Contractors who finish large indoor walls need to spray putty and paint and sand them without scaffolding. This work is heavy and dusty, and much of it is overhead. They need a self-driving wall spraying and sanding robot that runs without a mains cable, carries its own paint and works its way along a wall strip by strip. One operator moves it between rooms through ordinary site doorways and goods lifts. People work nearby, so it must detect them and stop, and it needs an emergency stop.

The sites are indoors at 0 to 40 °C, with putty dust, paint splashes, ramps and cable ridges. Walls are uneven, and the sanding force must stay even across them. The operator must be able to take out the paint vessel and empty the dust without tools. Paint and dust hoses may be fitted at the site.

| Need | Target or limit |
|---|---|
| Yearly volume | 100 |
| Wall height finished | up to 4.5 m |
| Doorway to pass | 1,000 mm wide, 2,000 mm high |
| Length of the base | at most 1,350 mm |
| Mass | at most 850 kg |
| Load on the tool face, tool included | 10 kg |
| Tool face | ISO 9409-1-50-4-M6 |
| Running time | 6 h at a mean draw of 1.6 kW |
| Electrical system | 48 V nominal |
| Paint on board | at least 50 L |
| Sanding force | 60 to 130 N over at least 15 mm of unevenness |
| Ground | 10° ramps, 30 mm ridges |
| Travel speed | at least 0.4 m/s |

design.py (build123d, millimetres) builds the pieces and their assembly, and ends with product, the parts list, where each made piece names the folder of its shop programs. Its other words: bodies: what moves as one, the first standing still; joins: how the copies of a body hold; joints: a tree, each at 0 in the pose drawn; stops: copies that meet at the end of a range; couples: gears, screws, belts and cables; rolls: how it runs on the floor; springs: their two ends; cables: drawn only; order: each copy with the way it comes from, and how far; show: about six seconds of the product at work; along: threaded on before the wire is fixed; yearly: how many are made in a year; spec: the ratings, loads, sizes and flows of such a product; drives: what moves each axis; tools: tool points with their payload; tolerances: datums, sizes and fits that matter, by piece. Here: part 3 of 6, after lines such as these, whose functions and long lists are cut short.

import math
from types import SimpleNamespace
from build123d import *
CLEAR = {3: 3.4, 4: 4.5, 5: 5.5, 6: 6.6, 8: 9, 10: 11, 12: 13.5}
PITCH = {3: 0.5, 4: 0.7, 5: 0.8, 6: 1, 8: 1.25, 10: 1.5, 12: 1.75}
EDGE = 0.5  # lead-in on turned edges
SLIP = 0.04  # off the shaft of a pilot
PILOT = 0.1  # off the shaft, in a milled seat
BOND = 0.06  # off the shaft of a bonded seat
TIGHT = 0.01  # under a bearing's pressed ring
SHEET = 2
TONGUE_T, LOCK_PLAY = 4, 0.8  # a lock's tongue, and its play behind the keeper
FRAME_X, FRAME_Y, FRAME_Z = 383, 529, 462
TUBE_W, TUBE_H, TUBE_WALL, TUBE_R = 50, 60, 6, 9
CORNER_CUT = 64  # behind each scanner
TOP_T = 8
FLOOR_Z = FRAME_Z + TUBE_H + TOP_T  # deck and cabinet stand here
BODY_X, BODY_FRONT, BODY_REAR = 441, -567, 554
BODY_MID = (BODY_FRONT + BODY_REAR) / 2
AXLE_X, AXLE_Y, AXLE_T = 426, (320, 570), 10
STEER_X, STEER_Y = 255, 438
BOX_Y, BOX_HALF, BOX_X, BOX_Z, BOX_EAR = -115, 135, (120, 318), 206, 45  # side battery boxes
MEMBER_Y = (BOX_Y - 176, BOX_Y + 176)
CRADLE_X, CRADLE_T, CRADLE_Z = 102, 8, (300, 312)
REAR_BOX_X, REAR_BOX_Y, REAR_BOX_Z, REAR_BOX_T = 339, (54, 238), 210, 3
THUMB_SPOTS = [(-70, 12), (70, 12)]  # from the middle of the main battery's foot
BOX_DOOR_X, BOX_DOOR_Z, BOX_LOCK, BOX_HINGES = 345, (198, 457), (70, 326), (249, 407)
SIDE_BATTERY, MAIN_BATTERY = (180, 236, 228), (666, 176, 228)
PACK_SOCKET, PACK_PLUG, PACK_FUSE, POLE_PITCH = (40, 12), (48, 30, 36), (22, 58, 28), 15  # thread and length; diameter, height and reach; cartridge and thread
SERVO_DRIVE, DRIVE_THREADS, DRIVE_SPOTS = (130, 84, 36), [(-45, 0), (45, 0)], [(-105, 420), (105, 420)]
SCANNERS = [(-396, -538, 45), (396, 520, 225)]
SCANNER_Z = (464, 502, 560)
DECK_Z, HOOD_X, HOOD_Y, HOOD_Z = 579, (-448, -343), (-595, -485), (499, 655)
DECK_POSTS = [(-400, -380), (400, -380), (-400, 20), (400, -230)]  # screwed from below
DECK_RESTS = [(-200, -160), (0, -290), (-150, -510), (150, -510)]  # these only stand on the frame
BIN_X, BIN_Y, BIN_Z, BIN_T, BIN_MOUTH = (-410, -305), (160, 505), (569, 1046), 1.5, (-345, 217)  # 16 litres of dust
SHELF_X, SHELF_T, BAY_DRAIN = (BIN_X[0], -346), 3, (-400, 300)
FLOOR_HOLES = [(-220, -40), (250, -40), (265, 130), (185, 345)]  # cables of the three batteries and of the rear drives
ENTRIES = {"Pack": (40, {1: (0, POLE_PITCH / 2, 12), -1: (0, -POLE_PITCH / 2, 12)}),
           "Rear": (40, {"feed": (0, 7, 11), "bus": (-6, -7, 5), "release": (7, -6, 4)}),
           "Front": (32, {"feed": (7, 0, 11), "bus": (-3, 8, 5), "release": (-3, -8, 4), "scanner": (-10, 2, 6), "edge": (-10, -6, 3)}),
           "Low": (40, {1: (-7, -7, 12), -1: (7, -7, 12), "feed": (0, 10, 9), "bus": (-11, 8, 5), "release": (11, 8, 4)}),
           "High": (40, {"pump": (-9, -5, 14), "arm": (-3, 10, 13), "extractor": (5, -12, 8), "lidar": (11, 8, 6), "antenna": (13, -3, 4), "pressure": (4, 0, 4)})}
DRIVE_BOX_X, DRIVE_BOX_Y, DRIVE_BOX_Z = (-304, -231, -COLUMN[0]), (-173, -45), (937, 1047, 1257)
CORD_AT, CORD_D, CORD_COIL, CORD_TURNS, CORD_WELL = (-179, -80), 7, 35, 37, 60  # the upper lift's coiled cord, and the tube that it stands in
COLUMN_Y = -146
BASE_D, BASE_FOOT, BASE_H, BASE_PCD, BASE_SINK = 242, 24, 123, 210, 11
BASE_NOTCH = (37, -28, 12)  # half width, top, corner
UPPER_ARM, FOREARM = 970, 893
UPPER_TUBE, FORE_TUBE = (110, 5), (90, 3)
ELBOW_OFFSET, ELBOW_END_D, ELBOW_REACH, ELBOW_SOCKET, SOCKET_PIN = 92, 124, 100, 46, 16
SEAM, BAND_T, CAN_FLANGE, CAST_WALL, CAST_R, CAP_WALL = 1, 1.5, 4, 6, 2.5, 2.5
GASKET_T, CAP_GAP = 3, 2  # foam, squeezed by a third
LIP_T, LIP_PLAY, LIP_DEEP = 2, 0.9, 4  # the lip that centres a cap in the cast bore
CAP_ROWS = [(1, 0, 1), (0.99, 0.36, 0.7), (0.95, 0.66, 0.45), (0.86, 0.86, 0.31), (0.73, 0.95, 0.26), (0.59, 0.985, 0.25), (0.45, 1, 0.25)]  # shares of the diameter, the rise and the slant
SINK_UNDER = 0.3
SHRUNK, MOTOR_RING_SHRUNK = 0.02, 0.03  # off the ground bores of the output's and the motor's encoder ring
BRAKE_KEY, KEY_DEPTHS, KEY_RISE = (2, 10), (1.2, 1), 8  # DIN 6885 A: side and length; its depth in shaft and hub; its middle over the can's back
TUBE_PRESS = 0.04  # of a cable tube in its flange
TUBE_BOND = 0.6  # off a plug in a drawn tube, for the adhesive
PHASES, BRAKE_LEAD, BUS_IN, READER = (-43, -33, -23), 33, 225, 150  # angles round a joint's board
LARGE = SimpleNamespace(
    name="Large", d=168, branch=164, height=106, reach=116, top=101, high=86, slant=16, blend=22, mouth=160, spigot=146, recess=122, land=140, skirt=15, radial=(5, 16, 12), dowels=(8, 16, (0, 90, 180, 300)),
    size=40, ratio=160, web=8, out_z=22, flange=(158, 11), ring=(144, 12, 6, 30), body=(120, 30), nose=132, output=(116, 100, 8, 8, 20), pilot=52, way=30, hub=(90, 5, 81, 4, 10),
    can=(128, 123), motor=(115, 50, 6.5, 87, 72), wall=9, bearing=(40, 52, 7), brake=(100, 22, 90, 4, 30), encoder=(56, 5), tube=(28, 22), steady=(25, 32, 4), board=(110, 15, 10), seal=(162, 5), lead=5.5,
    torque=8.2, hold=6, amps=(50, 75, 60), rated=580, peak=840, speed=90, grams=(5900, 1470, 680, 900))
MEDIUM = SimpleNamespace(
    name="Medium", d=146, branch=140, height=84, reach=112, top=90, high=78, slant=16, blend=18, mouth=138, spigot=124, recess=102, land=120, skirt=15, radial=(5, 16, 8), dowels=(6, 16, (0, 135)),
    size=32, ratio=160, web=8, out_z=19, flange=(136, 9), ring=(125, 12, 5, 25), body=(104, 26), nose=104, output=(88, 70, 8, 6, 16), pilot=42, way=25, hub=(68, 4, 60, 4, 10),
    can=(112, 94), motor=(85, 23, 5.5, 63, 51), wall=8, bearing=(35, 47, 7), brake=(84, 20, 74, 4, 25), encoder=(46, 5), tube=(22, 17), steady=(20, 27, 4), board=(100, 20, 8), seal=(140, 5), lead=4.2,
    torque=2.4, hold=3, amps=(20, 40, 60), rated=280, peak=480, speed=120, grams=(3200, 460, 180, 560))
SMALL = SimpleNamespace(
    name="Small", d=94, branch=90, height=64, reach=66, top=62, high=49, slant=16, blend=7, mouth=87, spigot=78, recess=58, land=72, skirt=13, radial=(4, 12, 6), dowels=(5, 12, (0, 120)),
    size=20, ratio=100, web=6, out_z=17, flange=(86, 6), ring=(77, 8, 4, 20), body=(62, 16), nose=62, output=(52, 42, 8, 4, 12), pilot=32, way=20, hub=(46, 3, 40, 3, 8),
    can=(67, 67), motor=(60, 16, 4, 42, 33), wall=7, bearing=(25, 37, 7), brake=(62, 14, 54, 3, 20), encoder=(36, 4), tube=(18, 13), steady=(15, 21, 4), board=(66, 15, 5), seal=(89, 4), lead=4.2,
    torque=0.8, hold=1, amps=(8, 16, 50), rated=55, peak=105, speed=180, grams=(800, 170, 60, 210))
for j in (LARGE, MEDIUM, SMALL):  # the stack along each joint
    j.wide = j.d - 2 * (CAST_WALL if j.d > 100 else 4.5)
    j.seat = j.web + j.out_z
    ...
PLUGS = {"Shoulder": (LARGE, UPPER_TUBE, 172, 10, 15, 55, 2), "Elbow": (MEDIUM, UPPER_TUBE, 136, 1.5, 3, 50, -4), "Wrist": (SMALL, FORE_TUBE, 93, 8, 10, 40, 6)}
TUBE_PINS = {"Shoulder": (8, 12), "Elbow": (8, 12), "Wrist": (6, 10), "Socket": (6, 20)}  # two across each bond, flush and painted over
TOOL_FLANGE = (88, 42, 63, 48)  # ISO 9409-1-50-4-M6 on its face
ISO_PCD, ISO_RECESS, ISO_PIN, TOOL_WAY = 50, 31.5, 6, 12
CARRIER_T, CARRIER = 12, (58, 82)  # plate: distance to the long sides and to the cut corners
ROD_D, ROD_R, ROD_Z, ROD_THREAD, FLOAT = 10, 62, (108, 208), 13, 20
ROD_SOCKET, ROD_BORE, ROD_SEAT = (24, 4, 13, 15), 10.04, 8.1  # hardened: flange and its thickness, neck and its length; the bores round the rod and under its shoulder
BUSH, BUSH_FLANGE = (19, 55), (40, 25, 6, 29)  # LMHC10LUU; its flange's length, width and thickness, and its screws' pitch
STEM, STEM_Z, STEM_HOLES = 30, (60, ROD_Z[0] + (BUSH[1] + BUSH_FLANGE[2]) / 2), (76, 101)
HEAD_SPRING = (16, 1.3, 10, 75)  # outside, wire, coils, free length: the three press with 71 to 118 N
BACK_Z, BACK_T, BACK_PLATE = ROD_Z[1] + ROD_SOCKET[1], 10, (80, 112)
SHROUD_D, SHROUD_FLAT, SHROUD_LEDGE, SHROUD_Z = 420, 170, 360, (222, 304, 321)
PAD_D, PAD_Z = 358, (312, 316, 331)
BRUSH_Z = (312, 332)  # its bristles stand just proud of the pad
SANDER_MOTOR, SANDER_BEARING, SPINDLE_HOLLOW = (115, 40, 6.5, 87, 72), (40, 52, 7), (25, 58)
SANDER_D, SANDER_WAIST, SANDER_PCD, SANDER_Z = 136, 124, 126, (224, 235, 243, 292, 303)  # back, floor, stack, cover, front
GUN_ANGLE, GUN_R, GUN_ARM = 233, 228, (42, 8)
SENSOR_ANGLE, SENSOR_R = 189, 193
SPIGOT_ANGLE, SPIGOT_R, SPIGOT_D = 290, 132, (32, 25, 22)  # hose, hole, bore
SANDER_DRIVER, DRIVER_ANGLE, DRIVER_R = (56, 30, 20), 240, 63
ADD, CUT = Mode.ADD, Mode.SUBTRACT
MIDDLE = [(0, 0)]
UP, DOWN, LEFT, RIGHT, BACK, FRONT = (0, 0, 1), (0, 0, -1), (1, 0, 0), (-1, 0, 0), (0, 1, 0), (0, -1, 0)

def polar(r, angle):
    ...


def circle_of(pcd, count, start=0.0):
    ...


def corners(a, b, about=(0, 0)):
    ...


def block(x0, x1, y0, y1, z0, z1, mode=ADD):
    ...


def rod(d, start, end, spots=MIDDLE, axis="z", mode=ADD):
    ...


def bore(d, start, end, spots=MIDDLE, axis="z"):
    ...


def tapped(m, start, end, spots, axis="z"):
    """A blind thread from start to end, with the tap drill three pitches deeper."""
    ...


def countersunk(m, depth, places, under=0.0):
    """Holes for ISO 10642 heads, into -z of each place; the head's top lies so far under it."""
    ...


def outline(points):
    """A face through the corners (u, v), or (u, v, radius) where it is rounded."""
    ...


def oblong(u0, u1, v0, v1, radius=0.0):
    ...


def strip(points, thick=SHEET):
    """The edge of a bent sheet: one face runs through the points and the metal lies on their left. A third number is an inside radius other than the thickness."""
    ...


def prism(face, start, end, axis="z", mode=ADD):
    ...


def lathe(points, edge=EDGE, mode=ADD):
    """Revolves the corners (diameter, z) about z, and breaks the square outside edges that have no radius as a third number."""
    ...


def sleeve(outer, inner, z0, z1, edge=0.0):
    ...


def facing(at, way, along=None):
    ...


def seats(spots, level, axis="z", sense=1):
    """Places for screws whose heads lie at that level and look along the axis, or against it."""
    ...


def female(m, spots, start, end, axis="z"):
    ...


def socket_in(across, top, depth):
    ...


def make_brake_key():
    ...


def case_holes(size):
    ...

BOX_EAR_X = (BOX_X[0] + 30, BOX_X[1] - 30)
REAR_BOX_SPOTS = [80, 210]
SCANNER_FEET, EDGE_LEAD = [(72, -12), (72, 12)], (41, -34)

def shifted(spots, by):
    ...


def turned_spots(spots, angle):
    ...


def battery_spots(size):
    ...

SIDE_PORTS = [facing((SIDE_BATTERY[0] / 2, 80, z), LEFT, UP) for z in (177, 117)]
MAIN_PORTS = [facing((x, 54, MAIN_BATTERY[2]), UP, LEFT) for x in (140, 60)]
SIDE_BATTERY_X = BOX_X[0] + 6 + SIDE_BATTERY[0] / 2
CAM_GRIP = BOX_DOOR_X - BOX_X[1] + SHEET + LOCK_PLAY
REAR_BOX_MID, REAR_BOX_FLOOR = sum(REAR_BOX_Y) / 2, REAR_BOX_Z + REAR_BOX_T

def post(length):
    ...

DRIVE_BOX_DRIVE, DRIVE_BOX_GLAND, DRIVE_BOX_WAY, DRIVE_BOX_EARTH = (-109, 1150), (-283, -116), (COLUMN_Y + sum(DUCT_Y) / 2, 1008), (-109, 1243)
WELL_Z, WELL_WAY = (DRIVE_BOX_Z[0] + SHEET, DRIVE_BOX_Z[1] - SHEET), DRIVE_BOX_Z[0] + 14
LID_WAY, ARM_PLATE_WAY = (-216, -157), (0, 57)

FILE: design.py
def make_drive_box_lid():
    (x0, x1, x2), (_, z1, z2) = DRIVE_BOX_X, DRIVE_BOX_Z
    with BuildPart() as lid:
        prism(strip([(x2 - SHEET, z1), (x1, z1), (x1, z2), (x0 - 6, z2)]), DRIVE_BOX_Y[0] + SHEET, DRIVE_BOX_Y[1] - 3, "y")
        bore(14, z1 - SHEET, z1, [LID_WAY])
        bore(CORD_WELL - 4, z1 - SHEET, z1, [CORD_AT])
        bore(CLEAR[5], x1 - SHEET, x1, shifted(turned_spots(DRIVE_THREADS, 90), DRIVE_BOX_DRIVE), "x")
    return lid.part


def make_cord_well():
    with BuildPart() as well:  # shuts the box off from the cord's open mouth
        sleeve(CORD_WELL, CORD_WELL - 4, *WELL_Z)
        bore(12, -CORD_WELL, 0, [(0, WELL_WAY)], "x")
    return well.part


def make_drive_box_post():
    with BuildPart() as part:
        post(DRIVE_BOX_Y[1] - DRIVE_BOX_Y[0] - SHEET - 3)
    return part.part


def make_vent_plug():
    with BuildPart() as plug:
        rod(16, -10, 0)
        prism(outline(circle_of(25, 6)), 0, 18)
    return plug.part


# ---------------------------------------------------------------- arm joints


def ring_spots(j):
    return circle_of(j.ring[0], j.ring[1], 180 / j.ring[1])


def output_spots(j):
    return circle_of(j.output[1], j.output[2], 180 / j.output[2])


def hub_spots(j):
    return circle_of(j.hub[2], 4, 45)


def brake_spots(j, start=0):
    return circle_of(j.brake[2], 3, start)


def reader_spots(j):
    return [tuple((Rot(0, 0, READER) * Pos(j.encoder[0] / 2 + 6, side * 5.5)).position)[:2] for side in (-1, 1)]


def radial_places(j, r, angles=None):
    count = j.radial[2]
    return [facing((*polar(r, angle), -SEAM - j.skirt / 2), (*polar(1, angle), 0), (0, 0, 1)) for angle in angles or ((k + 0.5) * 360 / count for k in range(count))]


def dowel_holes(j, inner, outer, frame=Location()):
    """The dowels carry the torque from flange to link; the screws only draw the two together."""
    d, _, angles = j.dowels
    with Locations(*[frame * place for place in radial_places(j, (inner + outer) / 4, angles)]):
        Cylinder(d / 2, (outer - inner) / 2 + 2, mode=CUT)


def radial_threads(j):
    with Locations(*radial_places(j, (j.spigot + j.recess) / 4)):
        Cylinder(j.radial[0] / 2, (j.spigot - j.recess) / 2 + 2, mode=CUT)
    dowel_holes(j, j.recess, j.spigot)


def skirt_seat(j, frame):
    """The end of a link that slides over a joint's flange: bore, rebate for the band, and screws."""
    with Locations(frame * Pos(0, 0, -SEAM - j.skirt)):
        Cylinder(j.spigot / 2, j.skirt + 1, align=(Align.CENTER, Align.CENTER, Align.MIN), mode=CUT)
    with Locations(frame * Pos(0, 0, -SEAM - EDGE)):
        Cone(j.spigot / 2, j.spigot / 2 + 2 * EDGE, 2 * EDGE, align=(Align.CENTER, Align.CENTER, Align.MIN), mode=CUT)
    extrude(frame * Pos(0, 0, -SEAM - j.skirt) * Face(Wire.make_circle(j.branch / 2 + 4), [Wire.make_circle(j.branch / 2 - BAND_T)]), j.skirt + 1, dir=Vector(way_of(frame)), mode=CUT)
    countersunk(j.radial[0], (j.branch - j.spigot) / 2, [frame * place for place in radial_places(j, j.branch / 2 - BAND_T)], SINK_UNDER)
    dowel_holes(j, j.spigot, j.branch, frame)


def tee(main, branch, blend, z0, z1, height, x1):
    with BuildPart() as body:
        with Locations((0, 0, (z0 + z1) / 2)):
            Cylinder(main / 2, z1 - z0, rotation=(0, 0, 180))
        rod(branch, 0, x1, [(0, height)], "x")
        fillet([edge for edge in body.edges() if edge.geom_type not in (GeomType.LINE, GeomType.CIRCLE)], blend)
    return body.part


def housing_skin(j):
    return tee(j.d, j.branch, j.blend, -40, j.cap_z + 60, j.height, j.reach + 40)


def branch_room(j, wall, stock):
    seat, wide = -SEAM - j.skirt, j.branch - 2 * wall - 2
    with BuildPart() as room:
        lathe([(0, -j.reach), (wide, -j.reach), (wide, seat - wall, CAST_R), (j.spigot - 12, seat - wall), (j.spigot - 12, seat + stock), (j.spigot - 2 * stock, seat + stock, stock), (j.spigot - 2 * stock, 60), (0, 60)], 0)
    return j.socket * room.part


def housing_room(j, stock=0.0):
    """What the core leaves open; the bores that are machined keep their stock."""
    wall = (j.d - j.wide) / 2
    branch, mouth, way, wide = branch_room(j, wall, stock), j.mouth - 2 * stock, j.can[0] + 2 - 2 * stock, j.wide
    with BuildPart() as room:
        add(branch)
        if j.d > 100:  # the ring of threads runs on across the branch
            bore(j.d - 2, 0, j.room + 1)
        else:
            block(-j.d, j.reach - SEAM - j.skirt - wall, -j.d, j.d, 0, j.room + 1, CUT)
        lathe([(0, -60), (mouth, -60), (mouth, j.shoulder - stock, stock), (way, j.shoulder - stock), (way, j.room), (wide, j.room, CAST_R), (wide, j.cap_z + 80), (0, j.cap_z + 80)], 0)
    return room.part


def make_joint_housing(j):
    skin, room = housing_skin(j), housing_room(j)
    with BuildPart() as housing:
        add(skin)
        split(bisect_by=j.cap_plane, keep=Keep.BOTTOM)
        split(bisect_by=Plane.XY, keep=Keep.TOP)
        split(bisect_by=Plane.YZ.offset(j.reach - SEAM), keep=Keep.BOTTOM)
        add(room, mode=CUT)
        bore(j.seal[0], 0, j.seal[1])
        with Locations((0, 0, 0)):  # lead-in for the seal
            Cone(j.seal[0] / 2 + 2 * EDGE, j.seal[0] / 2, 2 * EDGE, mode=CUT)
        skirt_seat(j, j.socket)
        bore(j.ring[2], j.shoulder, j.room + CAST_R, ring_spots(j))
    return housing.part


def cap_dome(j, wall=0.0):
    foot, sections = j.cap_plane.origin.Z + CAP_GAP / math.cos(math.radians(j.slant)), []
    for share, rise, tilt in CAP_ROWS:
        slant, r = j.slant * tilt, (j.d + 1) / 2 * share - wall * share ** 4
        level = foot + (j.cap_z - foot) * rise - wall * (1 - 0.6 * share ** 4)
        sections.append(Pos(0, 0, level) * Rot(0, -slant, 0) * Face(Wire.make_ellipse(r / math.cos(math.radians(slant)), r)))
    with BuildPart() as dome:
        loft(sections)
    return dome.part


def cap_ring(j, outer, low, high):
    """A ring between two levels over the housing's slanted face, notched over the branch for the cable."""
    with BuildPart() as ring:
        sleeve(outer, j.wide - 2 * (LIP_PLAY + LIP_T), 0, j.cap_z + 60)
        with BuildPart(mode=CUT):
            rod(j.wide, 0, j.cap_z + 60)
            block(0, j.d, -8, 8, 0, j.cap_z + 60, Mode.INTERSECT)
        split(bisect_by=j.cap_plane.offset(low), keep=Keep.TOP)
        split(bisect_by=j.cap_plane.offset(high), keep=Keep.BOTTOM)
    return ring.part


def make_joint_cap(j):
    dome, room, posts = cap_dome(j), cap_dome(j, CAP_WALL), brake_spots(j, 60)
    flange, lip = cap_ring(j, j.d - 1.5, CAP_GAP, CAP_GAP + CAP_WALL), cap_ring(j, j.wide - 2 * LIP_PLAY, -LIP_DEEP, CAP_GAP)
    with BuildPart() as cap:
        add(dome)
        add(room, mode=CUT)
        add(flange)
        add(lip)
        with BuildPart():
            rod(9, j.post_z, j.cap_z + 10, posts)
            add(cap_dome(j, 1), mode=Mode.INTERSECT)
        bore(CLEAR[3] + 0.2, j.post_z, j.cap_z + 10, posts)
        bore(6.2, j.post_z + j.cap_screw - 4, j.cap_z + 10, posts)
    return cap.part


def make_cap_gasket(j):
    stretch = 1 / math.cos(math.radians(j.slant))
    with BuildPart() as gasket:  # drawn as cut, before the cap squeezes it
        with BuildSketch():
            Ellipse((j.d / 2 - 0.5) * stretch, j.d / 2 - 0.5)
            Ellipse(j.wide / 2 * stretch, j.wide / 2, mode=CUT)
        extrude(amount=GASKET_T)
    return gasket.part


def make_joint_band(j):
    with BuildPart() as band:  # drawn stretched, as it sits; it is moulded a tenth smaller
        sleeve(j.branch, j.branch - 2 * BAND_T - 0.4, -SEAM - j.skirt, -SEAM)
    return band.part


def make_reducer_housing(j):
    with BuildPart() as case:
        lathe([(j.output[0] + 1, j.web + 1), (j.nose, j.web + 1), (j.nose, j.seat - j.flange[1]), (j.flange[0], j.seat - j.flange[1]), (j.flange[0], j.seat), (j.body[0] - SLIP, j.seat),
               (j.body[0] - SLIP, j.seat + j.body[1]), (j.hub[0] + 1, j.seat + j.body[1]), (j.hub[0] + 1, j.input - 7.5), (j.way + 9, j.input - 7.5), (j.way + 9, j.seat - 2), (j.output[0] + 1, j.seat - 2)])
        bore(CLEAR[j.ring[2]], j.seat - j.flange[1], j.seat, ring_spots(j))
    return case.part


def make_reducer_output(j):
    with BuildPart() as disc:
        lathe([(j.pilot, j.web), (j.output[0], j.web), (j.output[0], j.seat - 2.3), (j.way + 9, j.seat - 2.3), (j.way + 9, j.web + 3), (j.pilot, j.web + 3)])
        bore(j.output[3], j.web, j.output[4] + 1.5, output_spots(j))
    return disc.part


def make_wave_generator(j):
    with BuildPart() as shaft:
        lathe([(j.way, j.web + 4), (j.way + 8.2, j.web + 4), (j.way + 8.2, j.input - 7.1), (j.hub[0], j.input - 7.1), (j.hub[0], j.input), (j.way + 4, j.input), (j.way + 4, j.input - 2.5), (j.way, j.input - 2.5)], 0)
        bore(j.hub[3], j.input - 7.1, j.input, hub_spots(j))
    return shaft.part


def make_output_flange(j):
    low = -SEAM - j.skirt
    with BuildPart() as flange:
        lathe([(j.steady[0], 0), (j.recess, 0), (j.recess, low), (j.spigot - PILOT, low), (j.spigot - PILOT, -SEAM), (j.land, -SEAM), (j.land, j.web), (j.pilot - SLIP, j.web), (j.pilot - SLIP, j.web + 2.5), (j.steady[0], j.web + 2.5)])
        bore(CLEAR[j.output[3]], 0, j.web, output_spots(j))
        radial_threads(j)
    return flange.part


CLAMP_PLACES = [facing((*polar(TOOL_FLANGE[0] / 2, angle), -12), (*polar(1, angle), 0)) for angle in (-15, 105, 225)]  # screws for the clamps of the site's hoses


def make_tool_flange():
    j, (d, long, nose, face) = SMALL, TOOL_FLANGE
    with BuildPart() as flange:
        lathe([(j.steady[0], -1), (TOOL_WAY, -1), (TOOL_WAY, 6 - face), (ISO_RECESS, 6 - face), (ISO_RECESS, -face), (nose, -face), (nose, -long), (d, -long, 2), (d, -SEAM), (j.land, -SEAM), (j.land, j.web), (j.pilot - SLIP, j.web),
               (j.pilot - SLIP, j.web + 2.5), (j.steady[0], j.web + 2.5)])
        bore(CLEAR[4], -face, j.web, output_spots(j))
        bore(7.5, -face, -28, output_spots(j))
        tapped(6, -face, 11 - face, circle_of(ISO_PCD, 4, 45))
        bore(ISO_PIN, -face, 9 - face, [(ISO_PCD / 2, 0)])
        bore(3, -long, 5 - long, circle_of(76, 6))
        for m, deep in ((5, 10), (5 - PITCH[5], 10 + 3 * PITCH[5])):
            with Locations(*CLAMP_PLACES):
                Cylinder(m / 2, 2 * deep, mode=CUT)
    return flange.part


def make_cable_tube(j):
    (d, way), foot, journal, top = j.tube, j.steady[0] + TUBE_PRESS, j.steady[0] + TIGHT, j.rings[1] + j.encoder[1]
    with BuildPart() as tube:  # pressed into the flange up to one shoulder; the other carries its bearing and the encoder's ring
        lathe([(way, 0), (foot, 0), (foot, j.web + 2.5), (d, j.web + 2.5), (d, j.steady_z), (journal, j.steady_z), (journal, top), (way, top)], 0.3)
    return tube.part


def phase_level(j):
    return j.end - j.motor[2] / 2 - 1


def make_motor_can(j):
    deep, stator = j.seat + j.body[1] + 1, j.motor[0] + BOND
    waist = [(j.can[0], deep + 5), (j.can[1], deep + 5)] if j.can[1] < j.can[0] else []
    with BuildPart() as can:
        lathe([(j.body[0], j.seat), (j.mouth - PILOT, j.seat), (j.mouth - PILOT, j.shoulder), (j.can[0], j.shoulder), *waist, (j.can[1], j.back), (j.bearing[1], j.back), (j.bearing[1], j.end, 0),
               (j.motor[0] - 3.4, j.end), (j.motor[0] - 3.4, j.stack + j.motor[1], 0), (stator, j.stack + j.motor[1]), (stator, deep), (j.body[0], deep)])
        bore(CLEAR[j.ring[2]], j.seat, j.shoulder, ring_spots(j))
        bore(j.brake[3], j.end, j.back, brake_spots(j))
        with Locations(*[facing((*polar(j.can[1] / 2, angle), phase_level(j)), (*polar(1, angle), 0)) for angle in PHASES]):  # a hole for each of the motor's leads
            Cylinder(j.motor[2] / 2 - 0.25, j.can[1] - j.motor[0] + 8, mode=CUT)
    return can.part


def keyseat(j):
    """The middle of the floor that the brake's key lies on."""
    return Pos(j.bearing[0] / 2 - KEY_DEPTHS[0], 0, j.back + KEY_RISE)

def make_rotor_shaft(j):
    seat, top, journal = j.motor[4] - BOND, j.stack + j.motor[1] + 2, j.bearing[0] + TIGHT
    nest = j.steady[1] + BOND  # the encoder's ring closes it by 0.03, and the rest is for the adhesive
    with BuildPart() as shaft:
        lathe([(j.way, j.input - 2), (j.way + 4 - SLIP, j.input - 2), (j.way + 4 - SLIP, j.input), (j.hub[0], j.input), (j.hub[0], j.input + j.hub[1]), (seat + 1.2, j.input + j.hub[1]), (seat + 1.2, j.stack - 2), (seat, j.stack - 2),
               (seat, top), (j.bearing[0] + 3, top), (j.bearing[0] + 3, j.back - j.bearing[2] - 0.5), (journal, j.back - j.bearing[2] - 0.5), (journal, j.rings[0] + j.encoder[1]),
               (nest, j.rings[0] + j.encoder[1]), (nest, j.steady_z), (j.way, j.steady_z)], 0.3)
        bore(CLEAR[j.hub[3]], j.input, j.input + j.hub[1], hub_spots(j))
        add(keyseat(j) * make_brake_key(), mode=CUT)
    return shaft.part


def make_stator(motor):
    d, stack, turns, gap, _ = motor
    with BuildPart() as stator:
        lathe([(gap, 0), (gap + 2.6, 0), (gap + 2.6, -turns, 1.5), (d - 5.6, -turns, 1.5), (d - 5.6, 0), (d, 0), (d, stack), (d - 5.6, stack), (d - 5.6, stack + turns, 1.5), (gap + 2.6, stack + turns, 1.5), (gap + 2.6, stack), (gap, stack)], 0)
        with Locations((0, 0, stack / 2)):
            with PolarLocations(gap / 2, 12):  # slot mouths
                Box(2, 1.2, stack, mode=CUT)
    return stator.part


def make_rotor(motor):
    _, stack, _, gap, inside = motor
    with BuildPart() as rotor:
        sleeve(gap - 1.2, inside, -2, stack + 2)
        with Locations((0, 0, stack / 2)):
            with PolarLocations(gap / 2, 14):  # between the magnets
                Box(4, 0.5, stack + 4, mode=CUT)
    return rotor.part


def make_brake_body(j):
    d, high, _, m, _ = j.brake
    with BuildPart() as brake:
        lathe([(j.bearing[1] - 2, 0), (d, 0), (d, high), (j.bearing[0] + 7, high), (j.bearing[0] + 7, 6), (d - 18, 6), (d - 18, 2.4), (j.bearing[1] - 2, 2.4)], 0)
        bore(CLEAR[m], 0, high, brake_spots(j))
        bore(3, high - 7, high, brake_spots(j, 60) + reader_spots(j))
    return brake.part


def make_brake_disc(j):
    hole, top, half = j.bearing[0] + SLIP, j.rings[0] - j.back, BRAKE_KEY[0] / 2
    with BuildPart() as disc:  # its hub slides over the key, between the bearing and the encoder's ring
        lathe([(hole, -0.5), (j.bearing[0] + 3.4, -0.5), (j.bearing[0] + 3.4, 2.7), (j.brake[0] - 19, 2.7), (j.brake[0] - 19, 5.7), (j.bearing[0] + 6, 5.7), (j.bearing[0] + 6, top), (hole, top)], 0)
        block(0, j.bearing[0] / 2 + KEY_DEPTHS[1], -half, half, -0.5, top, CUT)
    return disc.part


def make_motor_encoder_ring(j):
    with BuildPart() as ring:
        sleeve(j.encoder[0], j.bearing[0] - MOTOR_RING_SHRUNK, 0, j.encoder[1], 0.3)
    return ring.part


def make_output_encoder_ring(j):
    hole, boss = j.steady[0] - SHRUNK, j.steady_z + j.steady[2] - j.rings[1]
    with BuildPart() as ring:  # its boss stops on the inner ring of the tube's bearing
        lathe([(hole, boss), (hole + 1.8, boss), (hole + 1.8, 0), (j.encoder[0], 0), (j.encoder[0], j.encoder[1]), (hole, j.encoder[1])], 0.3)
    return ring.part


def make_encoder_reader(j):
    r = j.encoder[0] / 2
    with BuildPart() as reader:
        block(r + 0.6, r + 2.8, -8.5, 8.5, 0, 2 * j.encoder[1] + 3)
        block(r + 0.6, r + 9.5, -8.5, 8.5, 0, 3)
        bore(CLEAR[3], 0, 3, [(r + 6, -5.5), (r + 6, 5.5)])
    return reader.part


def make_joint_drive(j):
    d, high = j.board[0], j.lead + 0.4
    with BuildPart() as drive:
        sleeve(d, j.guide, 0, 1.6)
        bore(CLEAR[3], 0, 1.6, brake_spots(j, 60))
        with Locations((0, 0, 2.6)):
            with PolarLocations(0.4 * d, 4, 85, 64):  # the bridge
                Box(6, 5, 2)
            with PolarLocations(0.3 * d, 2, 95, 80):  # controller and gate driver
                Box(7, 7, 2)
        with Locations((0, 0, 1.6 + high / 2)):
            with PolarLocations(0.41 * d, 1, BUS_IN):  # keyed socket for supply and bus on the tube's side
                Box(8, 3 * j.lead + 2, high)
        for angle, wide in ((0, 3 * j.lead + 1), (PHASES[1], 0.35 * j.rim + j.motor[2] - 1), (BRAKE_LEAD, 7), (READER, 8)):  # through the rim: the branch's side, motor, brake, encoders
            with PolarLocations(j.rim - 0.5, 1, angle):
                Box(7, wide, 8)
    return drive.part


def make_lead_guide(j):
    with BuildPart() as guide:  # keeps the leads off the board's edge
        lathe([(j.guide - 2, -1.5), (j.guide + 0.08, -1.5), (j.guide + 0.08, 1.6), (j.guide + 3, 1.6), (j.guide + 3, 2.1), (j.guide - 2, 2.1, 1)], 0)
    return guide.part


def make_lip_seal(j):
    (d, wide), lip = j.seal, j.land - 0.6
    with BuildPart() as seal:  # drawn as moulded, tight on the flange and in the housing
        lathe([(lip, wide - 1.5), (j.land + 4, 0), (d + 0.4, 0), (d + 0.4, wide), (d - 4, wide), (d - 4, 1.5), (j.land + 5.5, 1.5), (j.land + 3, wide - 0.5), (lip, wide - 0.5)], 0)
    return seal.part


# ---------------------------------------------------------------- arm links


def base_scallop():
    return outline([(BASE_PCD / 2 - 24, 0, 16), (BASE_D / 2 + 10, -44), (BASE_D / 2 + 10, 44)])


def make_arm_base():
    j, cone, (half, top, corner) = LARGE, -SEAM - LARGE.skirt, BASE_NOTCH
    with BuildPart() as base:
        lathe([(j.spigot - 12, -BASE_H / 2), (j.spigot - 4, -BASE_H / 2), (j.spigot - 4, -BASE_H), (BASE_D, -BASE_H), (BASE_D, BASE_FOOT - BASE_H), (j.branch + 4, cone), (j.branch - 2 * BAND_T, cone), (j.branch - 2 * BAND_T, -SEAM), (j.spigot, -SEAM), (j.spigot, cone), (j.spigot - 12, cone)])
        countersunk(j.radial[0], (j.branch - j.spigot) / 2, radial_places(j, j.branch / 2 - BAND_T), SINK_UNDER)
        dowel_holes(j, j.spigot, j.branch)
        for angle in range(45, 360, 90):  # scallops over the foot's screws
            prism(Rot(0, 0, angle) * base_scallop(), BASE_FOOT - BASE_H, 0, mode=CUT)
        bore(CLEAR[12], -BASE_H, 0, circle_of(BASE_PCD, 4, 45))
        bore(19, BASE_FOOT - BASE_H - BASE_SINK, 0, circle_of(BASE_PCD, 4, 45))
        prism(oblong(-half, half, -BASE_H - 20, top, corner), -BASE_D, 0, "x", CUT)  # the cable's notch
    return base.part


def make_plug(kind):
    j, (tube, wall), collar, high, start, lap, floor = PLUGS[kind]
    low, seat = -SEAM - j.skirt, tube - 2 * wall - TUBE_BOND
    way = seat - (10 if j.recess > seat - 10 else 8)
    with BuildPart() as plug:
        lathe([(j.recess, low), (j.spigot - PILOT, low), (j.spigot - PILOT, -EDGE), (collar, -EDGE), (collar, high, 3 if collar > 100 and high > 5 else 0), (tube, start), (seat, start), (seat, start + lap), (way, start + lap), (way, floor), (j.recess, floor)])
        radial_threads(j)
        bore(TUBE_PINS[kind][0], -tube, tube, [(0, start + lap / 2)], "y")
    return plug.part


def make_upper_arm_tube():
    (d, wall), long = UPPER_TUBE, UPPER_ARM - LARGE.reach - PLUGS["Shoulder"][4] - MEDIUM.reach - PLUGS["Elbow"][4]
    with BuildPart() as tube:
        sleeve(d, d - 2 * wall, 0, long)
        for kind, z in (("Shoulder", PLUGS["Shoulder"][5] / 2), ("Elbow", long - PLUGS["Elbow"][5] / 2)):
            bore(TUBE_PINS[kind][0], -d, d, [(0, z)], "y")
    return tube.part


def make_forearm_tube():
    (d, wall), long = FORE_TUBE, FOREARM - ELBOW_REACH + ELBOW_SOCKET - SMALL.reach - PLUGS["Wrist"][4]
    with BuildPart() as tube:
        sleeve(d, d - 2 * wall, 0, long)
        for kind, z in (("Wrist", PLUGS["Wrist"][5] / 2), ("Socket", long - ELBOW_SOCKET + SOCKET_PIN)):
            bore(TUBE_PINS[kind][0], -d, d, [(0, z)], "y")
    return tube.part


def elbow_bend(wall=0.0, past=0.0):
    """The elbow's body from the joint's mouth round to the forearm, less a wall; its straight ends run on by past."""
    j = MEDIUM
    top = -SEAM - j.skirt - 2
    pivot = j.branch / 2 + 6
    sections = []
    for k in range(7):
        turn = math.radians(15 * k)
        ease = (1 - math.cos(2 * turn)) / 2
        away = pivot + (ELBOW_OFFSET + top - pivot) * ease
        r = (j.branch + (ELBOW_END_D - j.branch) * ease) / 2 - wall
        plane = Plane(origin=(pivot - away * math.cos(turn), 0, top - away * math.sin(turn)), x_dir=(math.cos(turn), 0, math.sin(turn)), z_dir=(-math.sin(turn), 0, math.cos(turn)))
        sections.append(plane * Face(Wire.make_circle(r)))
    with BuildPart() as bend:
        loft(sections)
        if not wall:
            rod(j.branch, top, past - SEAM)
            rod(ELBOW_END_D, pivot, ELBOW_REACH + past, [(0, -ELBOW_OFFSET)], "x")
    return bend.part


def elbow_room(stock=0.0):
    j, bend, axis = MEDIUM, elbow_bend(CAST_WALL + 1), [(0, -ELBOW_OFFSET)]
    with BuildPart() as room:
        add(bend)
        block(ELBOW_REACH - ELBOW_SOCKET - 6, ELBOW_REACH, -j.d, j.d, -j.d * 2, 0, CUT)
        block(-j.d, j.d, -j.d, j.d, -SEAM - j.skirt - 7, 0, CUT)
        rod(j.spigot - 12, -30, 60)
        rod(j.spigot - 2 * stock, stock - SEAM - j.skirt, 60)
        rod(FORE_TUBE[0] - 12, 20, ELBOW_REACH + 60, axis, "x")
        rod(FORE_TUBE[0] + TUBE_BOND - 2 * stock, ELBOW_REACH - ELBOW_SOCKET + stock, ELBOW_REACH + 60, axis, "x")
    return room.part


def make_elbow():
    skin, room = elbow_bend(), elbow_room()
    with BuildPart() as elbow:
        add(skin)
        add(room, mode=CUT)
        skirt_seat(MEDIUM, Location())
        bore(TUBE_PINS["Socket"][0], -ELBOW_END_D, ELBOW_END_D, [(ELBOW_REACH - SOCKET_PIN, -ELBOW_OFFSET)], "y")
    return elbow.part


# ---------------------------------------------------------------- sanding head

ROD_SPOTS, STEM_SPOTS, SANDER_SPOTS = circle_of(2 * ROD_R, 3, 60), corners(9.5, 9.5), circle_of(84, 3)
FLOAT_SENSOR, SANDER_WAY = polar(38, 300), polar(40, 60)
BUSH_PLACES = [Rot(0, 0, angle) * Pos(ROD_R, 0) for angle in (60, 180, 300)]
BUSH_SPOTS = [(0, -BUSH_FLANGE[3] / 2), (0, BUSH_FLANGE[3] / 2)]
GUN_ARM_SPOTS, GUN_SPOTS = [(44, -12), (44, 12)], [(GUN_R, -13), (GUN_R, 13)]
DRIVER_PLACE = Rot(0, 0, DRIVER_ANGLE) * facing((DRIVER_R, 0, 0), DOWN, BACK)
CONE_RISE = (SHROUD_Z[1] - SHROUD_Z[0]) / ((SHROUD_LEDGE - SHROUD_FLAT) / 2)
SPIGOT_PLACE = Rot(0, 0, SPIGOT_ANGLE) * facing((SPIGOT_R, 0, SHROUD_Z[0] + CONE_RISE * (SPIGOT_R - SHROUD_FLAT / 2)), (CONE_RISE, 0, -1), BACK)


def three_cornered(side, corner, radius):
    half = (2 * side - corner) / math.sqrt(3)
    return outline([(*tuple((Rot(0, 0, angle) * Pos(corner, way * half)).position)[:2], radius) for angle in (60, 180, 300) for way in (-1, 1)])


def make_tool_adapter():
    face = TOOL_FLANGE[3]
    with BuildPart() as adapter:
        lathe([(12, face), (TOOL_FLANGE[2], face), (TOOL_FLANGE[2], STEM_Z[0]), (12, STEM_Z[0])])
        bore(CLEAR[6], face, STEM_Z[0], circle_of(ISO_PCD, 4, 45))
        bore(ISO_PIN, face, face + 9, [(ISO_PCD / 2, 0)])
        bore(CLEAR[5], face, STEM_Z[0], turned_spots(STEM_SPOTS, 45))
        bore(9.5, face, face + 5.5, turned_spots(STEM_SPOTS, 45))
    return adapter.part


def make_tool_stem():
    z0, z1 = STEM_Z
    with BuildPart() as stem:
        block(-STEM / 2, STEM / 2, -STEM / 2, STEM / 2, z0, z1)
        bore(12, z0, z1)
        tapped(5, z0, z0 + 12, STEM_SPOTS)
        tapped(5, z1, z1 - 12, STEM_SPOTS)
        bore(9, -STEM / 2, STEM / 2, [(0, z) for z in STEM_HOLES], "y")
    return stem.part


def make_carrier_plate():
    with BuildPart() as plate:
        prism(three_cornered(*CARRIER, 3), 0, CARRIER_T)
        bore(12, 0, CARRIER_T)
        bore(BUSH[0] + 0.5, 0, CARRIER_T, ROD_SPOTS)  # the bushes find their places on the rods before they are tightened
        bore(4, 0, CARRIER_T, [spot_of(place, spot)[:2] for place in BUSH_PLACES for spot in BUSH_SPOTS])
        bore(CLEAR[5], 0, CARRIER_T, turned_spots(STEM_SPOTS, 45))
        bore(12.5, 0, CARRIER_T, [FLOAT_SENSOR])
        bore(5, 0, CARRIER_T, circle_of(48, 4, 45))  # for the clamps of the site's hoses
        bore(5, 0, CARRIER_T, turned_spots(GUN_ARM_SPOTS, GUN_ANGLE))
    return plate.part


def make_ball_bush():
    (d, long), (across, wide, thick, _) = BUSH, BUSH_FLANGE
    with BuildPart() as bush:
        rod(across, (long - thick) / 2, (long + thick) / 2)
        block(-wide / 2, wide / 2, -across, across, 0, long, Mode.INTERSECT)
        bore(d - 1, 0, long)
        sleeve(d - SLIP, ROD_D + 0.04, 0, long, 0.4)
        bore(CLEAR[4], 0, long, BUSH_SPOTS)
    return bush.part


def make_guide_rod():
    z0, z1 = ROD_Z
    with BuildPart() as guide:
        lathe([(0, z0 - 7), (16, z0 - 7), (16, z0), (ROD_D - 0.02, z0), (ROD_D - 0.02, z1), (8, z1), (8, z1 + ROD_THREAD), (0, z1 + ROD_THREAD)], 0.3)
        socket_in(5, z0 - 3, 4)
    return guide.part


def make_rod_socket():
    flange, thick, neck, deep = ROD_SOCKET
    with BuildPart() as socket:  # the rod is bonded in its neck, which takes the bending off the thread
        lathe([(ROD_SEAT, thick), (flange, thick), (flange, 0), (neck, 0), (neck, -deep), (ROD_BORE, -deep), (ROD_BORE, 0), (ROD_SEAT, 0, 0)], 0.3)
    return socket.part


def make_head_spring():
    with BuildPart() as spring:
        sleeve(HEAD_SPRING[0], HEAD_SPRING[0] - 2 * HEAD_SPRING[1], 0, ROD_Z[1] - ROD_Z[0] - BUSH[1])
    return spring.part


def make_head_back_plate():
    with BuildPart() as plate:
        prism(three_cornered(*BACK_PLATE, 3), 0, BACK_T)
        bore(8, 0, BACK_T, ROD_SPOTS)
        bore(CLEAR[5], 0, BACK_T, SANDER_SPOTS)
        bore(12, 0, BACK_T, [SANDER_WAY])
        bore(5, 0, BACK_T, [spot_of(DRIVER_PLACE, spot)[:2] for spot in case_holes(SANDER_DRIVER)])
        bore(30, 0, BACK_T, [polar(62, angle) for angle in (30, 90, 150, 330)])  # these save weight
        bore(24, 0, BACK_T, circle_of(184, 3, 60))
    return plate.part


def shroud_face():
    back, ledge, rim = SHROUD_Z
    return [(12, back), (SHROUD_FLAT / 2, back, 10), (SHROUD_LEDGE / 2, ledge, 6), (SHROUD_D / 2, ledge, 5), (SHROUD_D / 2, rim)]


def make_shroud():
    with BuildPart() as shroud:
        revolve(Plane.XZ * strip(shroud_face()), Axis.Z)
        bore(CLEAR[5], SHROUD_Z[0], SANDER_Z[0], SANDER_SPOTS)
        bore(12, SHROUD_Z[0], SANDER_Z[0], [SANDER_WAY])
        bore(12.3, SHROUD_Z[1], SHROUD_Z[1] + SHEET, [polar(SENSOR_R, SENSOR_ANGLE)])
        with Locations(SPIGOT_PLACE):
            Cylinder(SPIGOT_D[1] / 2, 12, mode=CUT)
    return shroud.part


def make_dust_spigot():
    hose, hole, way = SPIGOT_D
    with BuildPart() as spigot:  # tapered for a hose's rubber cuff
        lathe([(way, -3), (hole - 0.2, -3), (hole - 0.2, 0), (hose, 0), (hose, 16), (hose - 1, 36), (way, 36)])
    return spigot.part


def make_brush_ring():
    inside, rim = SHROUD_D - 2 * SHEET, SHROUD_Z[2]
    with BuildPart() as brush:  # the bristles are drawn as one
        lathe([(inside - 8, BRUSH_Z[0]), (inside - 0.1, BRUSH_Z[0]), (inside - 0.1, rim), (SHROUD_D, rim), (SHROUD_D, BRUSH_Z[1]), (inside - 2, BRUSH_Z[1]), (inside - 8, rim)], 0)
    return brush.part


def make_distance_sensor():
    with BuildPart() as sensor:
        lathe([(0, -26), (12, -26), (12, 0), (18, 0), (18, 6), (11, 6), (11, 5), (0, 5)], 0)
    return sensor.part


def make_sander_housing():
    back, floor, stack, cover, _ = SANDER_Z
    d = SANDER_MOTOR[0]
    with BuildPart() as housing:
        lathe([(46, back), (SANDER_WAIST, back), (SANDER_WAIST, cover - 15), (SANDER_D, cover - 15), (SANDER_D, cover), (d + BOND, cover), (d + BOND, stack), (d - 3.4, stack), (d - 3.4, floor), (SANDER_BEARING[1], floor), (SANDER_BEARING[1], floor - 8), (46, floor - 8)])
        bore(5, back, floor, SANDER_SPOTS)
        bore(12, back, floor, [SANDER_WAY])
        tapped(4, cover, cover - 10, circle_of(SANDER_PCD, 4, 45))
    return housing.part


def make_sander_cover():
    cover, front = SANDER_Z[3:]
    pilot = SANDER_MOTOR[0] + BOND - SLIP
    with BuildPart() as lid:
        lathe([(SANDER_BEARING[1], cover - 1.5), (pilot, cover - 1.5), (pilot, cover), (SANDER_D, cover), (SANDER_D, cover + 5), (66, cover + 5), (66, front), (47, front), (47, cover + 7), (SANDER_BEARING[1], cover + 7)])
        bore(CLEAR[4], cover, cover + 5, circle_of(SANDER_PCD, 4, 45))
    return lid.part


def make_sander_spindle():
    _, floor, stack, cover, _ = SANDER_Z
    journal, seat, top = SANDER_BEARING[0] + TIGHT, SANDER_MOTOR[4] - BOND, stack + SANDER_MOTOR[1] + 2
    with BuildPart() as spindle:
        lathe([(0, floor - 7.5), (journal, floor - 7.5), (journal, floor - 0.5), (journal + 3, floor - 0.5), (journal + 3, stack - 4), (seat + 3, stack - 4), (seat + 3, stack - 2), (seat, stack - 2), (seat, top), (journal + 3, top),
               (journal + 3, cover), (journal, cover), (journal, PAD_Z[0]), (0, PAD_Z[0])])
        bore(SPINDLE_HOLLOW[0], floor - 7.5, floor - 7.5 + SPINDLE_HOLLOW[1])
        tapped(5, PAD_Z[0], PAD_Z[0] - 12, circle_of(26, 3))
    return spindle.part


def make_backing_plate():
    thick = PAD_Z[1] - PAD_Z[0]
    with BuildPart() as plate:
        rod(PAD_D - 8, 0, thick)
        countersunk(5, thick, seats(circle_of(26, 3), thick), 0.1)
        bore(70, 0, thick, circle_of(230, 8))
    return plate.part


def make_sanding_pad():
    with BuildPart() as pad:
        rod(PAD_D, 0, PAD_Z[2] - PAD_Z[1])
    return pad.part


def make_gun_arm():
    wide, thick = GUN_ARM
    with BuildPart() as arm:
        prism(oblong(36, GUN_R + 12, -wide / 2, wide / 2, 3), 0, thick)
        bore(CLEAR[5], 0, thick, GUN_ARM_SPOTS + GUN_SPOTS)
        bore(20, 0, thick, [(130, 0), (165, 0)])
        bore(9, 0, thick, [(GUN_R, 0)])
    return arm.part


def make_spray_gun():
    with BuildPart() as gun:
        block(GUN_R - 12, GUN_R + 8, -GUN_ARM[0] / 2, GUN_ARM[0] / 2, -40, 0)
        rod(8, 0, 14, [(GUN_R, 0)])  # its flat fan lies along the shroud's rim
        rod(13.2, GUN_R - 24, GUN_R - 12, [(0, -28)], "x")  # G1/4 for the paint hose
        bore(6, GUN_R - 24, GUN_R + 1, [(0, -28)], "x")
        bore(5, -10, 0, GUN_SPOTS)
        bore(1, -28, 14, [(GUN_R, 0)])
    return gun.part


def make_gun_valve():
    with BuildPart() as valve:
        prism(oblong(-GUN_ARM[0] / 2, GUN_ARM[0] / 2, -42, -1, 5), GUN_R + 8, GUN_R + 17, "x")
        rod(3, -75, -42, [(GUN_R + 12, 0)])
    return valve.part


# ---------------------------------------------------------------- where each copy goes, and in which order

STEEL, ALU, CAST_ALU, STAINLESS = "mild steel S235", "aluminium 6061-T6", "aluminium A356", "stainless steel 304"
ORANGE, BLACK, DARK, BRIGHT = "#fa5a23 paint", "#2b2b2b paint", "#2b2b2b plastic", "bright steel"
PIECES, PLACES, BODIES = {}, {}, {"chassis": []}
JOINS, JOINTS, COUPLES, DRIVES, STOPS, SPRINGS, CABLES, ORDER = [], [], [], [], [], [], [], []


def made(material, finish, *names):
    for name in names:
        PIECES[name] = {"folder": name.lower().replace(" ", "_"), "material": material, "finish": finish}


def bought(name, sold_as, grams=None, finish=None, material=None, threads=None):
    entry = {"bought": sold_as, "grams": grams, "finish": finish, "material": material, "threads": threads}
    PIECES[name] = {key: value for key, value in entry.items() if value}


def put(piece, place=Location(), body="chassis"):
    """Sets a copy of the piece on a body, and gives its name."""
    PLACES.setdefault(piece, []).append(place)
    name = f"{piece}-{len(PLACES[piece])}"
    BODIES.setdefault(body, []).append(name)
    return name


def copies(piece, shape):
    return [Compound.cast(shape.wrapped.Moved(place.wrapped)) for place in PLACES[piece]]


def spot_of(frame, at):
    return [round(v, 3) for v in (frame * Pos(*at)).position]


def way_of(frame, way=UP):
    return [round(v, 6) for v in (frame * Pos(*way)).position - frame.position]


def step(names, way=None, travel=0, frame=Location(), then=()):
    """Then: further moves on the way out, in the robot's own axes."""
    names = [names] if isinstance(names, str) else list(names)
    if then:
        return {"put": names, "path": [[round(v * travel, 3) for v in way_of(frame, way)], *map(list, then)]}
    return {"put": names, "from": way_of(frame, way), "travel": travel} if way else {"put": names}


def group(name, steps, way, travel, frame=Location()):
    """Builds the steps aside, then puts them in as one."""
    return [{"group": name, "steps": steps}, step("@" + name, way, travel, frame)]


def screws(kind, m, length, places, body="chassis", frame=Location(), then=(), bright=False):
    """Sets screws, and gives the steps that drive them: one for each direction. Those without a patch get liquid thread lock."""
    piece, ways = f"{kind} screw M{m}x{length}" + (" bright" if bright else " with thread lock" * (kind == "Button" and m > 4)), {}
    bought(piece, f"{ {'Cap': 'ISO4762', 'Button': 'ISO7380', 'Countersunk': 'ISO10642'}[kind]} M{m}x{length}", finish=BRIGHT if bright else "blackened steel")
    for place in places:
        ways.setdefault(tuple(way_of(frame * place)), []).append(put(piece, frame * place, body))
    return [step(names, way, length + 2, then=then) for way, names in ways.items()]


def standoffs(m, length, places, body="chassis", frame=Location()):
    piece = f"Standoff M{m}x{length}"
    threads = [{"male": True, "d": m, "pitch": PITCH[m], "from": [0, 0, 0], "to": [0, 0, -6]}, *female(m, MIDDLE, length, length - min(length - 0.5, 7))]
    bought(piece, f"male-female hexagon standoff M{m} x {length} + 6, brass", round(0.02 * m * m * length * 0.8, 1), "brass", "brass", threads)
    return [step([put(piece, frame * place, body) for place in places], UP, 8, frame * places[0])]


def dowels(d, length, places, host, body):
    """Presses pins into the host, their tops at the places, and gives a step for each."""
    piece = f"Dowel {d}x{length}"
    bought(piece, f"ISO2338 {d}x{length}")
    names = [put(piece, place * Pos(0, 0, -length), body) for place in places]
    join("press", host, *names)
    return [step(name, UP, length + 2, place) for name, place in zip(names, places)]


def grommets(hole, long, host, places, body="chassis", then=()):
    piece = f"Grommet {hole}x{long}"
    bought(piece, f"push-in rubber grommet for a {hole} mm hole, {long} long", math.ceil(hole * (long + 3) / 130), "black rubber", "rubber EPDM")
    names = [put(piece, place, body) for place in places]
    join("press", host, *names)
    return step(names, UP, long + 3, places[0], then)


def cable_bush(hole, way, host, place, body):
    """Closes a bore round the cable that leaves it, and takes the cable's pull."""
    piece = f"Cable bush {hole}x{way}"
    bought(piece, f"slit rubber cable bush for a {hole} mm hole and a {way} mm cable", math.ceil(hole / 6), "black rubber", "rubber EPDM")
    name = put(piece, place, body)
    join("press", host, name)
    return step(name, UP, 12, place)


def entry_seals(kind, host, places, then=()):
    piece, (hole, ways) = f"{kind} entry seal", ENTRIES[kind]
    bought(piece, f"split rubber cable entry seal for a {hole} mm hole, cables of " + ", ".join(str(d) for *_, d in ways.values()), math.ceil(hole / 3), "black rubber", "rubber EPDM")
    names = [put(piece, place) for place in places]
    join("press", host, *names)
    return step(names, UP, 11, places[0], then)


def thumb_screws(m, length, places, then=()):
    piece = f"Thumb screw M{m}x{length}"
    bought(piece, f"knurled thumb screw DIN 464, M{m} x {length}", {5: 14, 6: 27}[m], BRIGHT, STAINLESS, [{"male": True, "d": m, "pitch": PITCH[m], "from": [0, 0, 0], "to": [0, 0, -length]}])
    return step([put(piece, place) for place in places], UP, length + 2, places[0], then)


def panel_pitch(d):
    return 1.5 if d > 12 else 1


def panel_thread(d, deep):
    return [{"male": True, "d": d, "pitch": panel_pitch(d), "from": [0, 0, 0], "to": [0, 0, -deep]}]


def panel_mount(names, d, frame, wall, deep, body="chassis", then=()):
    """Steps that push a unit through a panel and lock it with its nut."""
    bought(f"Panel nut M{d}", f"panel nut M{d} x {panel_pitch(d)}", d // 3, "nickel", "brass", [{"male": False, "d": d, "pitch": panel_pitch(d), "from": [0, 0, 0], "to": [0, 0, 5]}])
    return [step(names, UP, deep + 5, frame), step(put(f"Panel nut M{d}", frame * Pos(0, 0, -wall - 5), body), DOWN, deep, frame, then)]


def ball_bearing(name, size, grams, kind="ball bearing"):
    for ring, share in (("inner", 0.35), ("outer", 0.65)):
        bought(f"{name} {ring} ring", "sealed {} {} x {} x {}".format(kind, *size), round(grams * share), BRIGHT, "bearing steel")


def join(how, first, *others):
    JOINS.extend([first, other, how] for other in others)


def joint(name, kind, on, moves, frame, limits=None, way=UP, **more):
    JOINTS.append({"name": name, "type": kind, "on": on, "moves": moves, "at": spot_of(frame, (0, 0, 0)), "axis": way_of(frame, way), **({"range": list(limits)} if limits else {}), **more})


def cable(d, *legs, finish="black rubber"):
    """Each leg is a body, a frame, and points in that frame."""
    CABLES.append({"d": d, "finish": finish, "through": [[body, spot_of(frame, at[:3]), *([way_of(frame, at[3])] if len(at) > 3 else [])] for body, frame, *points in legs for at in points]})


made(STEEL, BLACK, "Side rail", "End rail", "Cross member", "Corner plate", "Top plate", "Axle plate", "Cradle cheek", "Cradle front", "Cradle floor",
     "Side box", "Side box wall", "Box door", "Lock keeper", "Rear box", "Rear box wall", "Scanner bracket", "Bin shelf", "Bin cheek")
made(STEEL, ORANGE, "Deck", "Deck filler", "Deck front skirt", "Deck side skirt", "Deck post", "Hood front", "Hood back", "Hood top")
made("structural steel S355", "zinc steel", "Lock tongue")
bought("Bumper", "safety edge on a self-adhesive carrier rail, made to shape, 14 x 26, two-wire", 710, "#3a3a3a plastic", "rubber EPDM")
PACK = "LiFePO4 battery 51.2 V {} Ah with BMS, protection, thermistor, equalising current limit, fuse holder and touch-proof socket"


def pack_threads(size, ports):
    ends = ((True, PACK_SOCKET[0], ports[0], PACK_SOCKET[1]), (False, PACK_FUSE[2], ports[1], -12))
    return female(6, battery_spots(size), 0, 12) + [{"male": male, "d": d, "pitch": 1.5, "from": spot_of(port, (0, 0, 0)), "to": spot_of(port, (0, 0, z))} for male, d, port, z in ends]


bought("Side battery", PACK.format(40), 19000, "dark grey paint", "steel case", pack_threads(SIDE_BATTERY, SIDE_PORTS))
bought("Main battery", PACK.format(120), 54000, "dark grey paint", "steel case", pack_threads(MAIN_BATTERY, MAIN_PORTS) + female(5, THUMB_SPOTS, REAR_BOX_T - REAR_BOX_X, 15 - REAR_BOX_X, "x"))
bought("Pack plug", "touch-proof angled battery plug 80 V 150 A, two poles, screw collar M40", 110, DARK, "PA6", [{"male": False, "d": PACK_SOCKET[0], "pitch": 1.5, "from": [0, 0, 3], "to": [0, 0, PACK_SOCKET[1]]}])
for name, amps in (("Side pack fuse", 63), ("Main pack fuse", 125)):
    bought(name, f"cartridge fuse 22 x 58, {amps} A 80 V DC, in its screw cap", 70, DARK, "ceramic", panel_thread(PACK_FUSE[2], 9))
made("foam", "#2b2b2b plastic", "Scanner seal")  # closed-cell EPDM
bought("Servo drive", "two-axis servo drive 48 V 2 x 25 A, 50 A peak, EtherCAT, safe torque off over FSoE, brake outputs, 24 V logic supply and brake release inputs", 650, "aluminium", "aluminium", female(5, DRIVE_THREADS, 0, 10))
bought("Laser scanner", "2D safety laser scanner 24 V 4 W, 270 degrees", 250, "#3a3a3a plastic", "PC", female(4, [(0, -16), (0, 16)], SCANNER_Z[2], SCANNER_Z[2] - 8))
for name in ("Butt hinge fixed", "Butt hinge leaf"):
    bought(name, "weld-on butt hinge 42 x 32, stainless steel", 15, BRIGHT, STAINLESS)
bought("Cam lock barrel", "quarter-turn cam lock M22", 55, "chrome", "zinc", panel_thread(22, 29))
bought("Cam lock spindle", "quarter-turn cam lock M22", 35, "chrome", "zinc", female(5, MIDDLE, -CAM_GRIP - TONGUE_T, 6 - CAM_GRIP))
HALF_TURNS = (Location(), Rot(0, 0, 180))
FLAT_X, FLAT_Y = Plane.YZ.location, Plane.XZ.location  # a flat piece's z along +x, and along -y


def frame_weldment():
    z = Pos(0, 0, FRAME_Z)
    top = put("Top plate", Pos(0, 0, FLOOR_Z - TOP_T))
    sides = [put("Side rail", turn * z * Pos(TUBE_W / 2 - FRAME_X, 0) * Rot(0, 0, 90)) for turn in HALF_TURNS]
    ends = [put("End rail", turn * z * Pos(0, FRAME_Y - TUBE_W / 2)) for turn in HALF_TURNS]
    members = [put("Cross member", z * Pos(0, y) * turn) for y, turn in zip(MEMBER_Y, HALF_TURNS)]
    diagonals = [put("Corner plate", turn * z * Pos(CORNER_CUT / 2 - FRAME_X, CORNER_CUT / 2 - FRAME_Y) * Rot(0, 0, -45) * FLAT_Y) for turn in HALF_TURNS]
    axles = [put("Axle plate", turn * Pos(0, 0, FRAME_Z - AXLE_T)) for turn in HALF_TURNS]
    cheeks = [put("Cradle cheek", Pos(x, 0) * FLAT_X) for x in (-CRADLE_X - CRADLE_T, CRADLE_X)]
    front, floor = put("Cradle front", Pos(0, COLUMN_Y - 116) * FLAT_Y), put("Cradle floor", Pos(0, COLUMN_Y, CRADLE_Z[0]))
    join("weld", top, *sides, *ends, *members, *cheeks)
    for side, end, axle, diagonal in zip(sides, ends, axles, diagonals[::-1]):
        join("weld", side, end, *members)
        join("weld", axle, end, diagonal, *sides)
    for cheek in cheeks:
        join("weld", cheek, *members, floor, front)
    shelf, sides_of_shelf = put("Bin shelf", Pos(0, 0, BIN_Z[0] - SHELF_T)), [put("Bin cheek", Pos(0, y) * FLAT_Y) for y in (BIN_Y[0] - 1, BIN_Y[1] + 1 + SHELF_T)]
    for cheek in sides_of_shelf:
        join("weld", cheek, top, shelf)
    bumpers, seal = [put("Bumper", Pos(0, BODY_MID, FLOOR_Z) * turn) for turn in HALF_TURNS], put("Scanner seal", Pos(0, 0, FLOOR_Z - TOP_T))
    join("glue", top, *bumpers, seal)
    holes = [Pos(*spot, FLOOR_Z) for spot in FLOOR_HOLES]
    liners = [step(seal, UP, 20), grommets(40, 8, top, holes[:1]), entry_seals("Pack", top, holes[1:3]), entry_seals("Rear", top, holes[3:])]
    for axle, turn in zip(axles, HALF_TURNS):  # the long ones line the steering drives
        liners += [grommets(30, long, axle, [turn * Pos(x, STEER_Y, FRAME_Z) for x in across], then=then) for long, across, then in ((10, [0], [way_of(turn, (0, -150, 0)), (0, 0, -100)]), (122, [-STEER_X, STEER_X], ()))]
    return [step(top), *(step(names, DOWN, 70) for names in (sides, ends, members, diagonals, cheeks, floor)), step(front, FRONT, 20), step(axles, DOWN, 20), step(sides_of_shelf, UP, 10), step(shelf, UP, 40), *liners], bumpers


def lock_tongue(frame, z, body, then=(), piece="Lock tongue"):
    return [step(put(piece, frame * Pos(0, 0, z - TONGUE_T), body), DOWN, 6, frame, then), *screws("Button", 5, 8, seats(MIDDLE, z - TONGUE_T, sense=-1), body, frame, then)]


SIDE_PACK, MAIN_PACK = Pos(SIDE_BATTERY_X, 0, BOX_Z + SHEET), Pos(0, REAR_BOX_MID, REAR_BOX_FLOOR)


def battery(name, kind, frame, ports):
    """A pack with its fuse and its plug, lowered into its box."""
    plug, fuse = (frame * port for port in ports)
    return group(name, [step(put(f"{kind} battery", frame)), step(put(f"{kind} pack fuse", fuse), UP, PACK_FUSE[1] + 5, fuse), step(put("Pack plug", plug), UP, 15, plug)], UP, 260)

def side_box(side, turn):
    frame, door, latch = Pos(0, BOX_Y) * turn, f"{side} battery door", f"{side} battery lock"
    box, leaf = put("Side box", frame), put("Box door", frame, door)
    walls = [put("Side box wall", frame * place) for place in (Location(), Pos(sum(BOX_X), 0) * Rot(0, 0, 180))]
    keeper = put("Lock keeper", frame * Pos(BOX_X[1] - SHEET, SHEET - BOX_HALF, BOX_LOCK[1]) * FLAT_X)
    pins = [frame * Pos(BOX_X[1] + 0.5, BOX_HALF + 4, z) for z in BOX_HINGES]
    hinges = [[put("Butt hinge fixed", pin), put("Butt hinge leaf", pin, door)] for pin in pins]
    lock = frame * facing((BOX_DOOR_X, -BOX_LOCK[0], BOX_LOCK[1]), LEFT, FRONT)
    barrel = [put("Cam lock barrel", lock, door), put("Cam lock spindle", lock, latch)]
    join("weld", walls[0], box, *(pair[0] for pair in hinges))
    join("weld", walls[1], box, keeper)
    join("weld", leaf, *(pair[1] for pair in hinges))
    joint(latch, "hinge", door, latch, lock, (0, 90), DOWN, holds_by=barrel)  # the tongue's weight shuts it
    joint(door, "hinge", "chassis", door, pins[0], (0, 90), after={latch: 90}, holds_by="hand")
    STOPS.append({"joint": door, "at": 0, "between": [leaf, walls[1]]})
    steps = [step(box), step(walls[0], BACK, 10, frame), step(walls[1], FRONT, 10, frame), step(keeper, LEFT, 10, frame), step(leaf, LEFT, 40, frame), *(step(pair, BACK, 20, frame) for pair in hinges),
             *panel_mount(barrel, 22, lock, SHEET, 33, door), *lock_tongue(lock, -CAM_GRIP, latch), *battery(f"{side} pack", "Side", frame * SIDE_PACK, SIDE_PORTS),
             *screws("Button", 6, 10, seats(shifted(battery_spots(SIDE_BATTERY), (SIDE_BATTERY_X, 0)), BOX_Z, sense=-1), frame=frame)]
    return [*group(f"{side} battery box", steps, DOWN, 260), *screws("Button", 6, 10, seats([(x, way * (BOX_HALF + 30)) for x in BOX_EAR_X for way in (-1, 1)], FRAME_Z - SHEET, sense=-1), frame=frame)]


def rear_box():
    box = put("Rear box")
    walls = [put("Rear box wall", Pos(0, y) * FLAT_Y) for y in (REAR_BOX_Y[0] + SHEET, REAR_BOX_Y[1])]
    join("weld", box, *walls)
    steps = [step(box), step(walls, UP, 260), *battery("main pack", "Main", MAIN_PACK, MAIN_PORTS), *screws("Button", 6, 10, seats(shifted(battery_spots(MAIN_BATTERY), (0, REAR_BOX_MID)), REAR_BOX_Z, sense=-1)),
             thumb_screws(5, 12, seats(shifted(THUMB_SPOTS, (REAR_BOX_MID, REAR_BOX_FLOOR)), -REAR_BOX_X, "x", -1))]
    return [*group("rear battery box", steps, DOWN, 260), *screws("Button", 6, 10, seats([(side * (FRAME_X - TUBE_W / 2), y) for y in REAR_BOX_SPOTS for side in (-1, 1)], FRAME_Z - REAR_BOX_T, sense=-1))]


def mounted_case(piece, size, frame, body="chassis"):
    return [step(put(piece, frame, body), UP, 100, frame), *screws("Button", 5, 8, seats(case_holes(size), 3), body, frame)]


def servo_drive(frame, wall, length, way=UP, travel=100, then=()):
    """Screwed from the far side of its wall, where a driver reaches."""
    return [step(put("Servo drive", frame), way, travel, frame, then), *screws("Button", 5, length, seats(DRIVE_THREADS, -wall, sense=-1), frame=frame)]


def corner_scanner(x, y, angle):
    frame = Pos(x, y) * Rot(0, 0, angle)
    steps = [step(put("Scanner bracket", frame)), step(put("Laser scanner", frame), DOWN, 20), *screws("Button", 4, 8, seats([(0, -16), (0, 16)], SCANNER_Z[2] + SHEET), frame=frame)]
    return [*group(f"scanner at {x}", steps, UP, 110), *screws("Button", 5, 8, seats(SCANNER_FEET, FLOOR_Z + SHEET), frame=frame)]


def deck_cover():
    deck, front, side = put("Deck", Pos(0, 0, DECK_Z - SHEET)), put("Deck front skirt"), put("Deck side skirt", Pos(-BODY_X, 0) * FLAT_X)
    posts = [put("Deck post", Pos(*spot, FLOOR_Z)) for spot in DECK_POSTS + DECK_RESTS]
    back, face, lid = put("Hood back"), put("Hood front"), put("Hood top", Pos(0, 0, HOOD_Z[1] - SHEET))
    join("weld", deck, front, side, back, *posts)
    join("weld", back, face, lid)
    join("weld", face, lid)
    steps = [step(deck), step([front, side, *posts], DOWN, 60), step(back, UP, 160), step(face, UP, 160), step(lid, UP, 20)]
    return [*group("deck", steps, UP, 120), *screws("Button", 6, 16, seats(DECK_POSTS, FLOOR_Z - TOP_T, sense=-1))]


FRAME_STEPS, BUMPERS = frame_weldment()
ORDER += FRAME_STEPS
for turn, way_in in zip(HALF_TURNS, ((FRONT, 150, [(0, 0, -100)]), (UP, 100))):  # the front ones drop through the top plate's window
    for spot in DRIVE_SPOTS:
        ORDER += servo_drive(turn * Pos(*spot, FRAME_Z), AXLE_T, 16, *way_in)
for scanner in SCANNERS:
    ORDER += corner_scanner(*scanner)
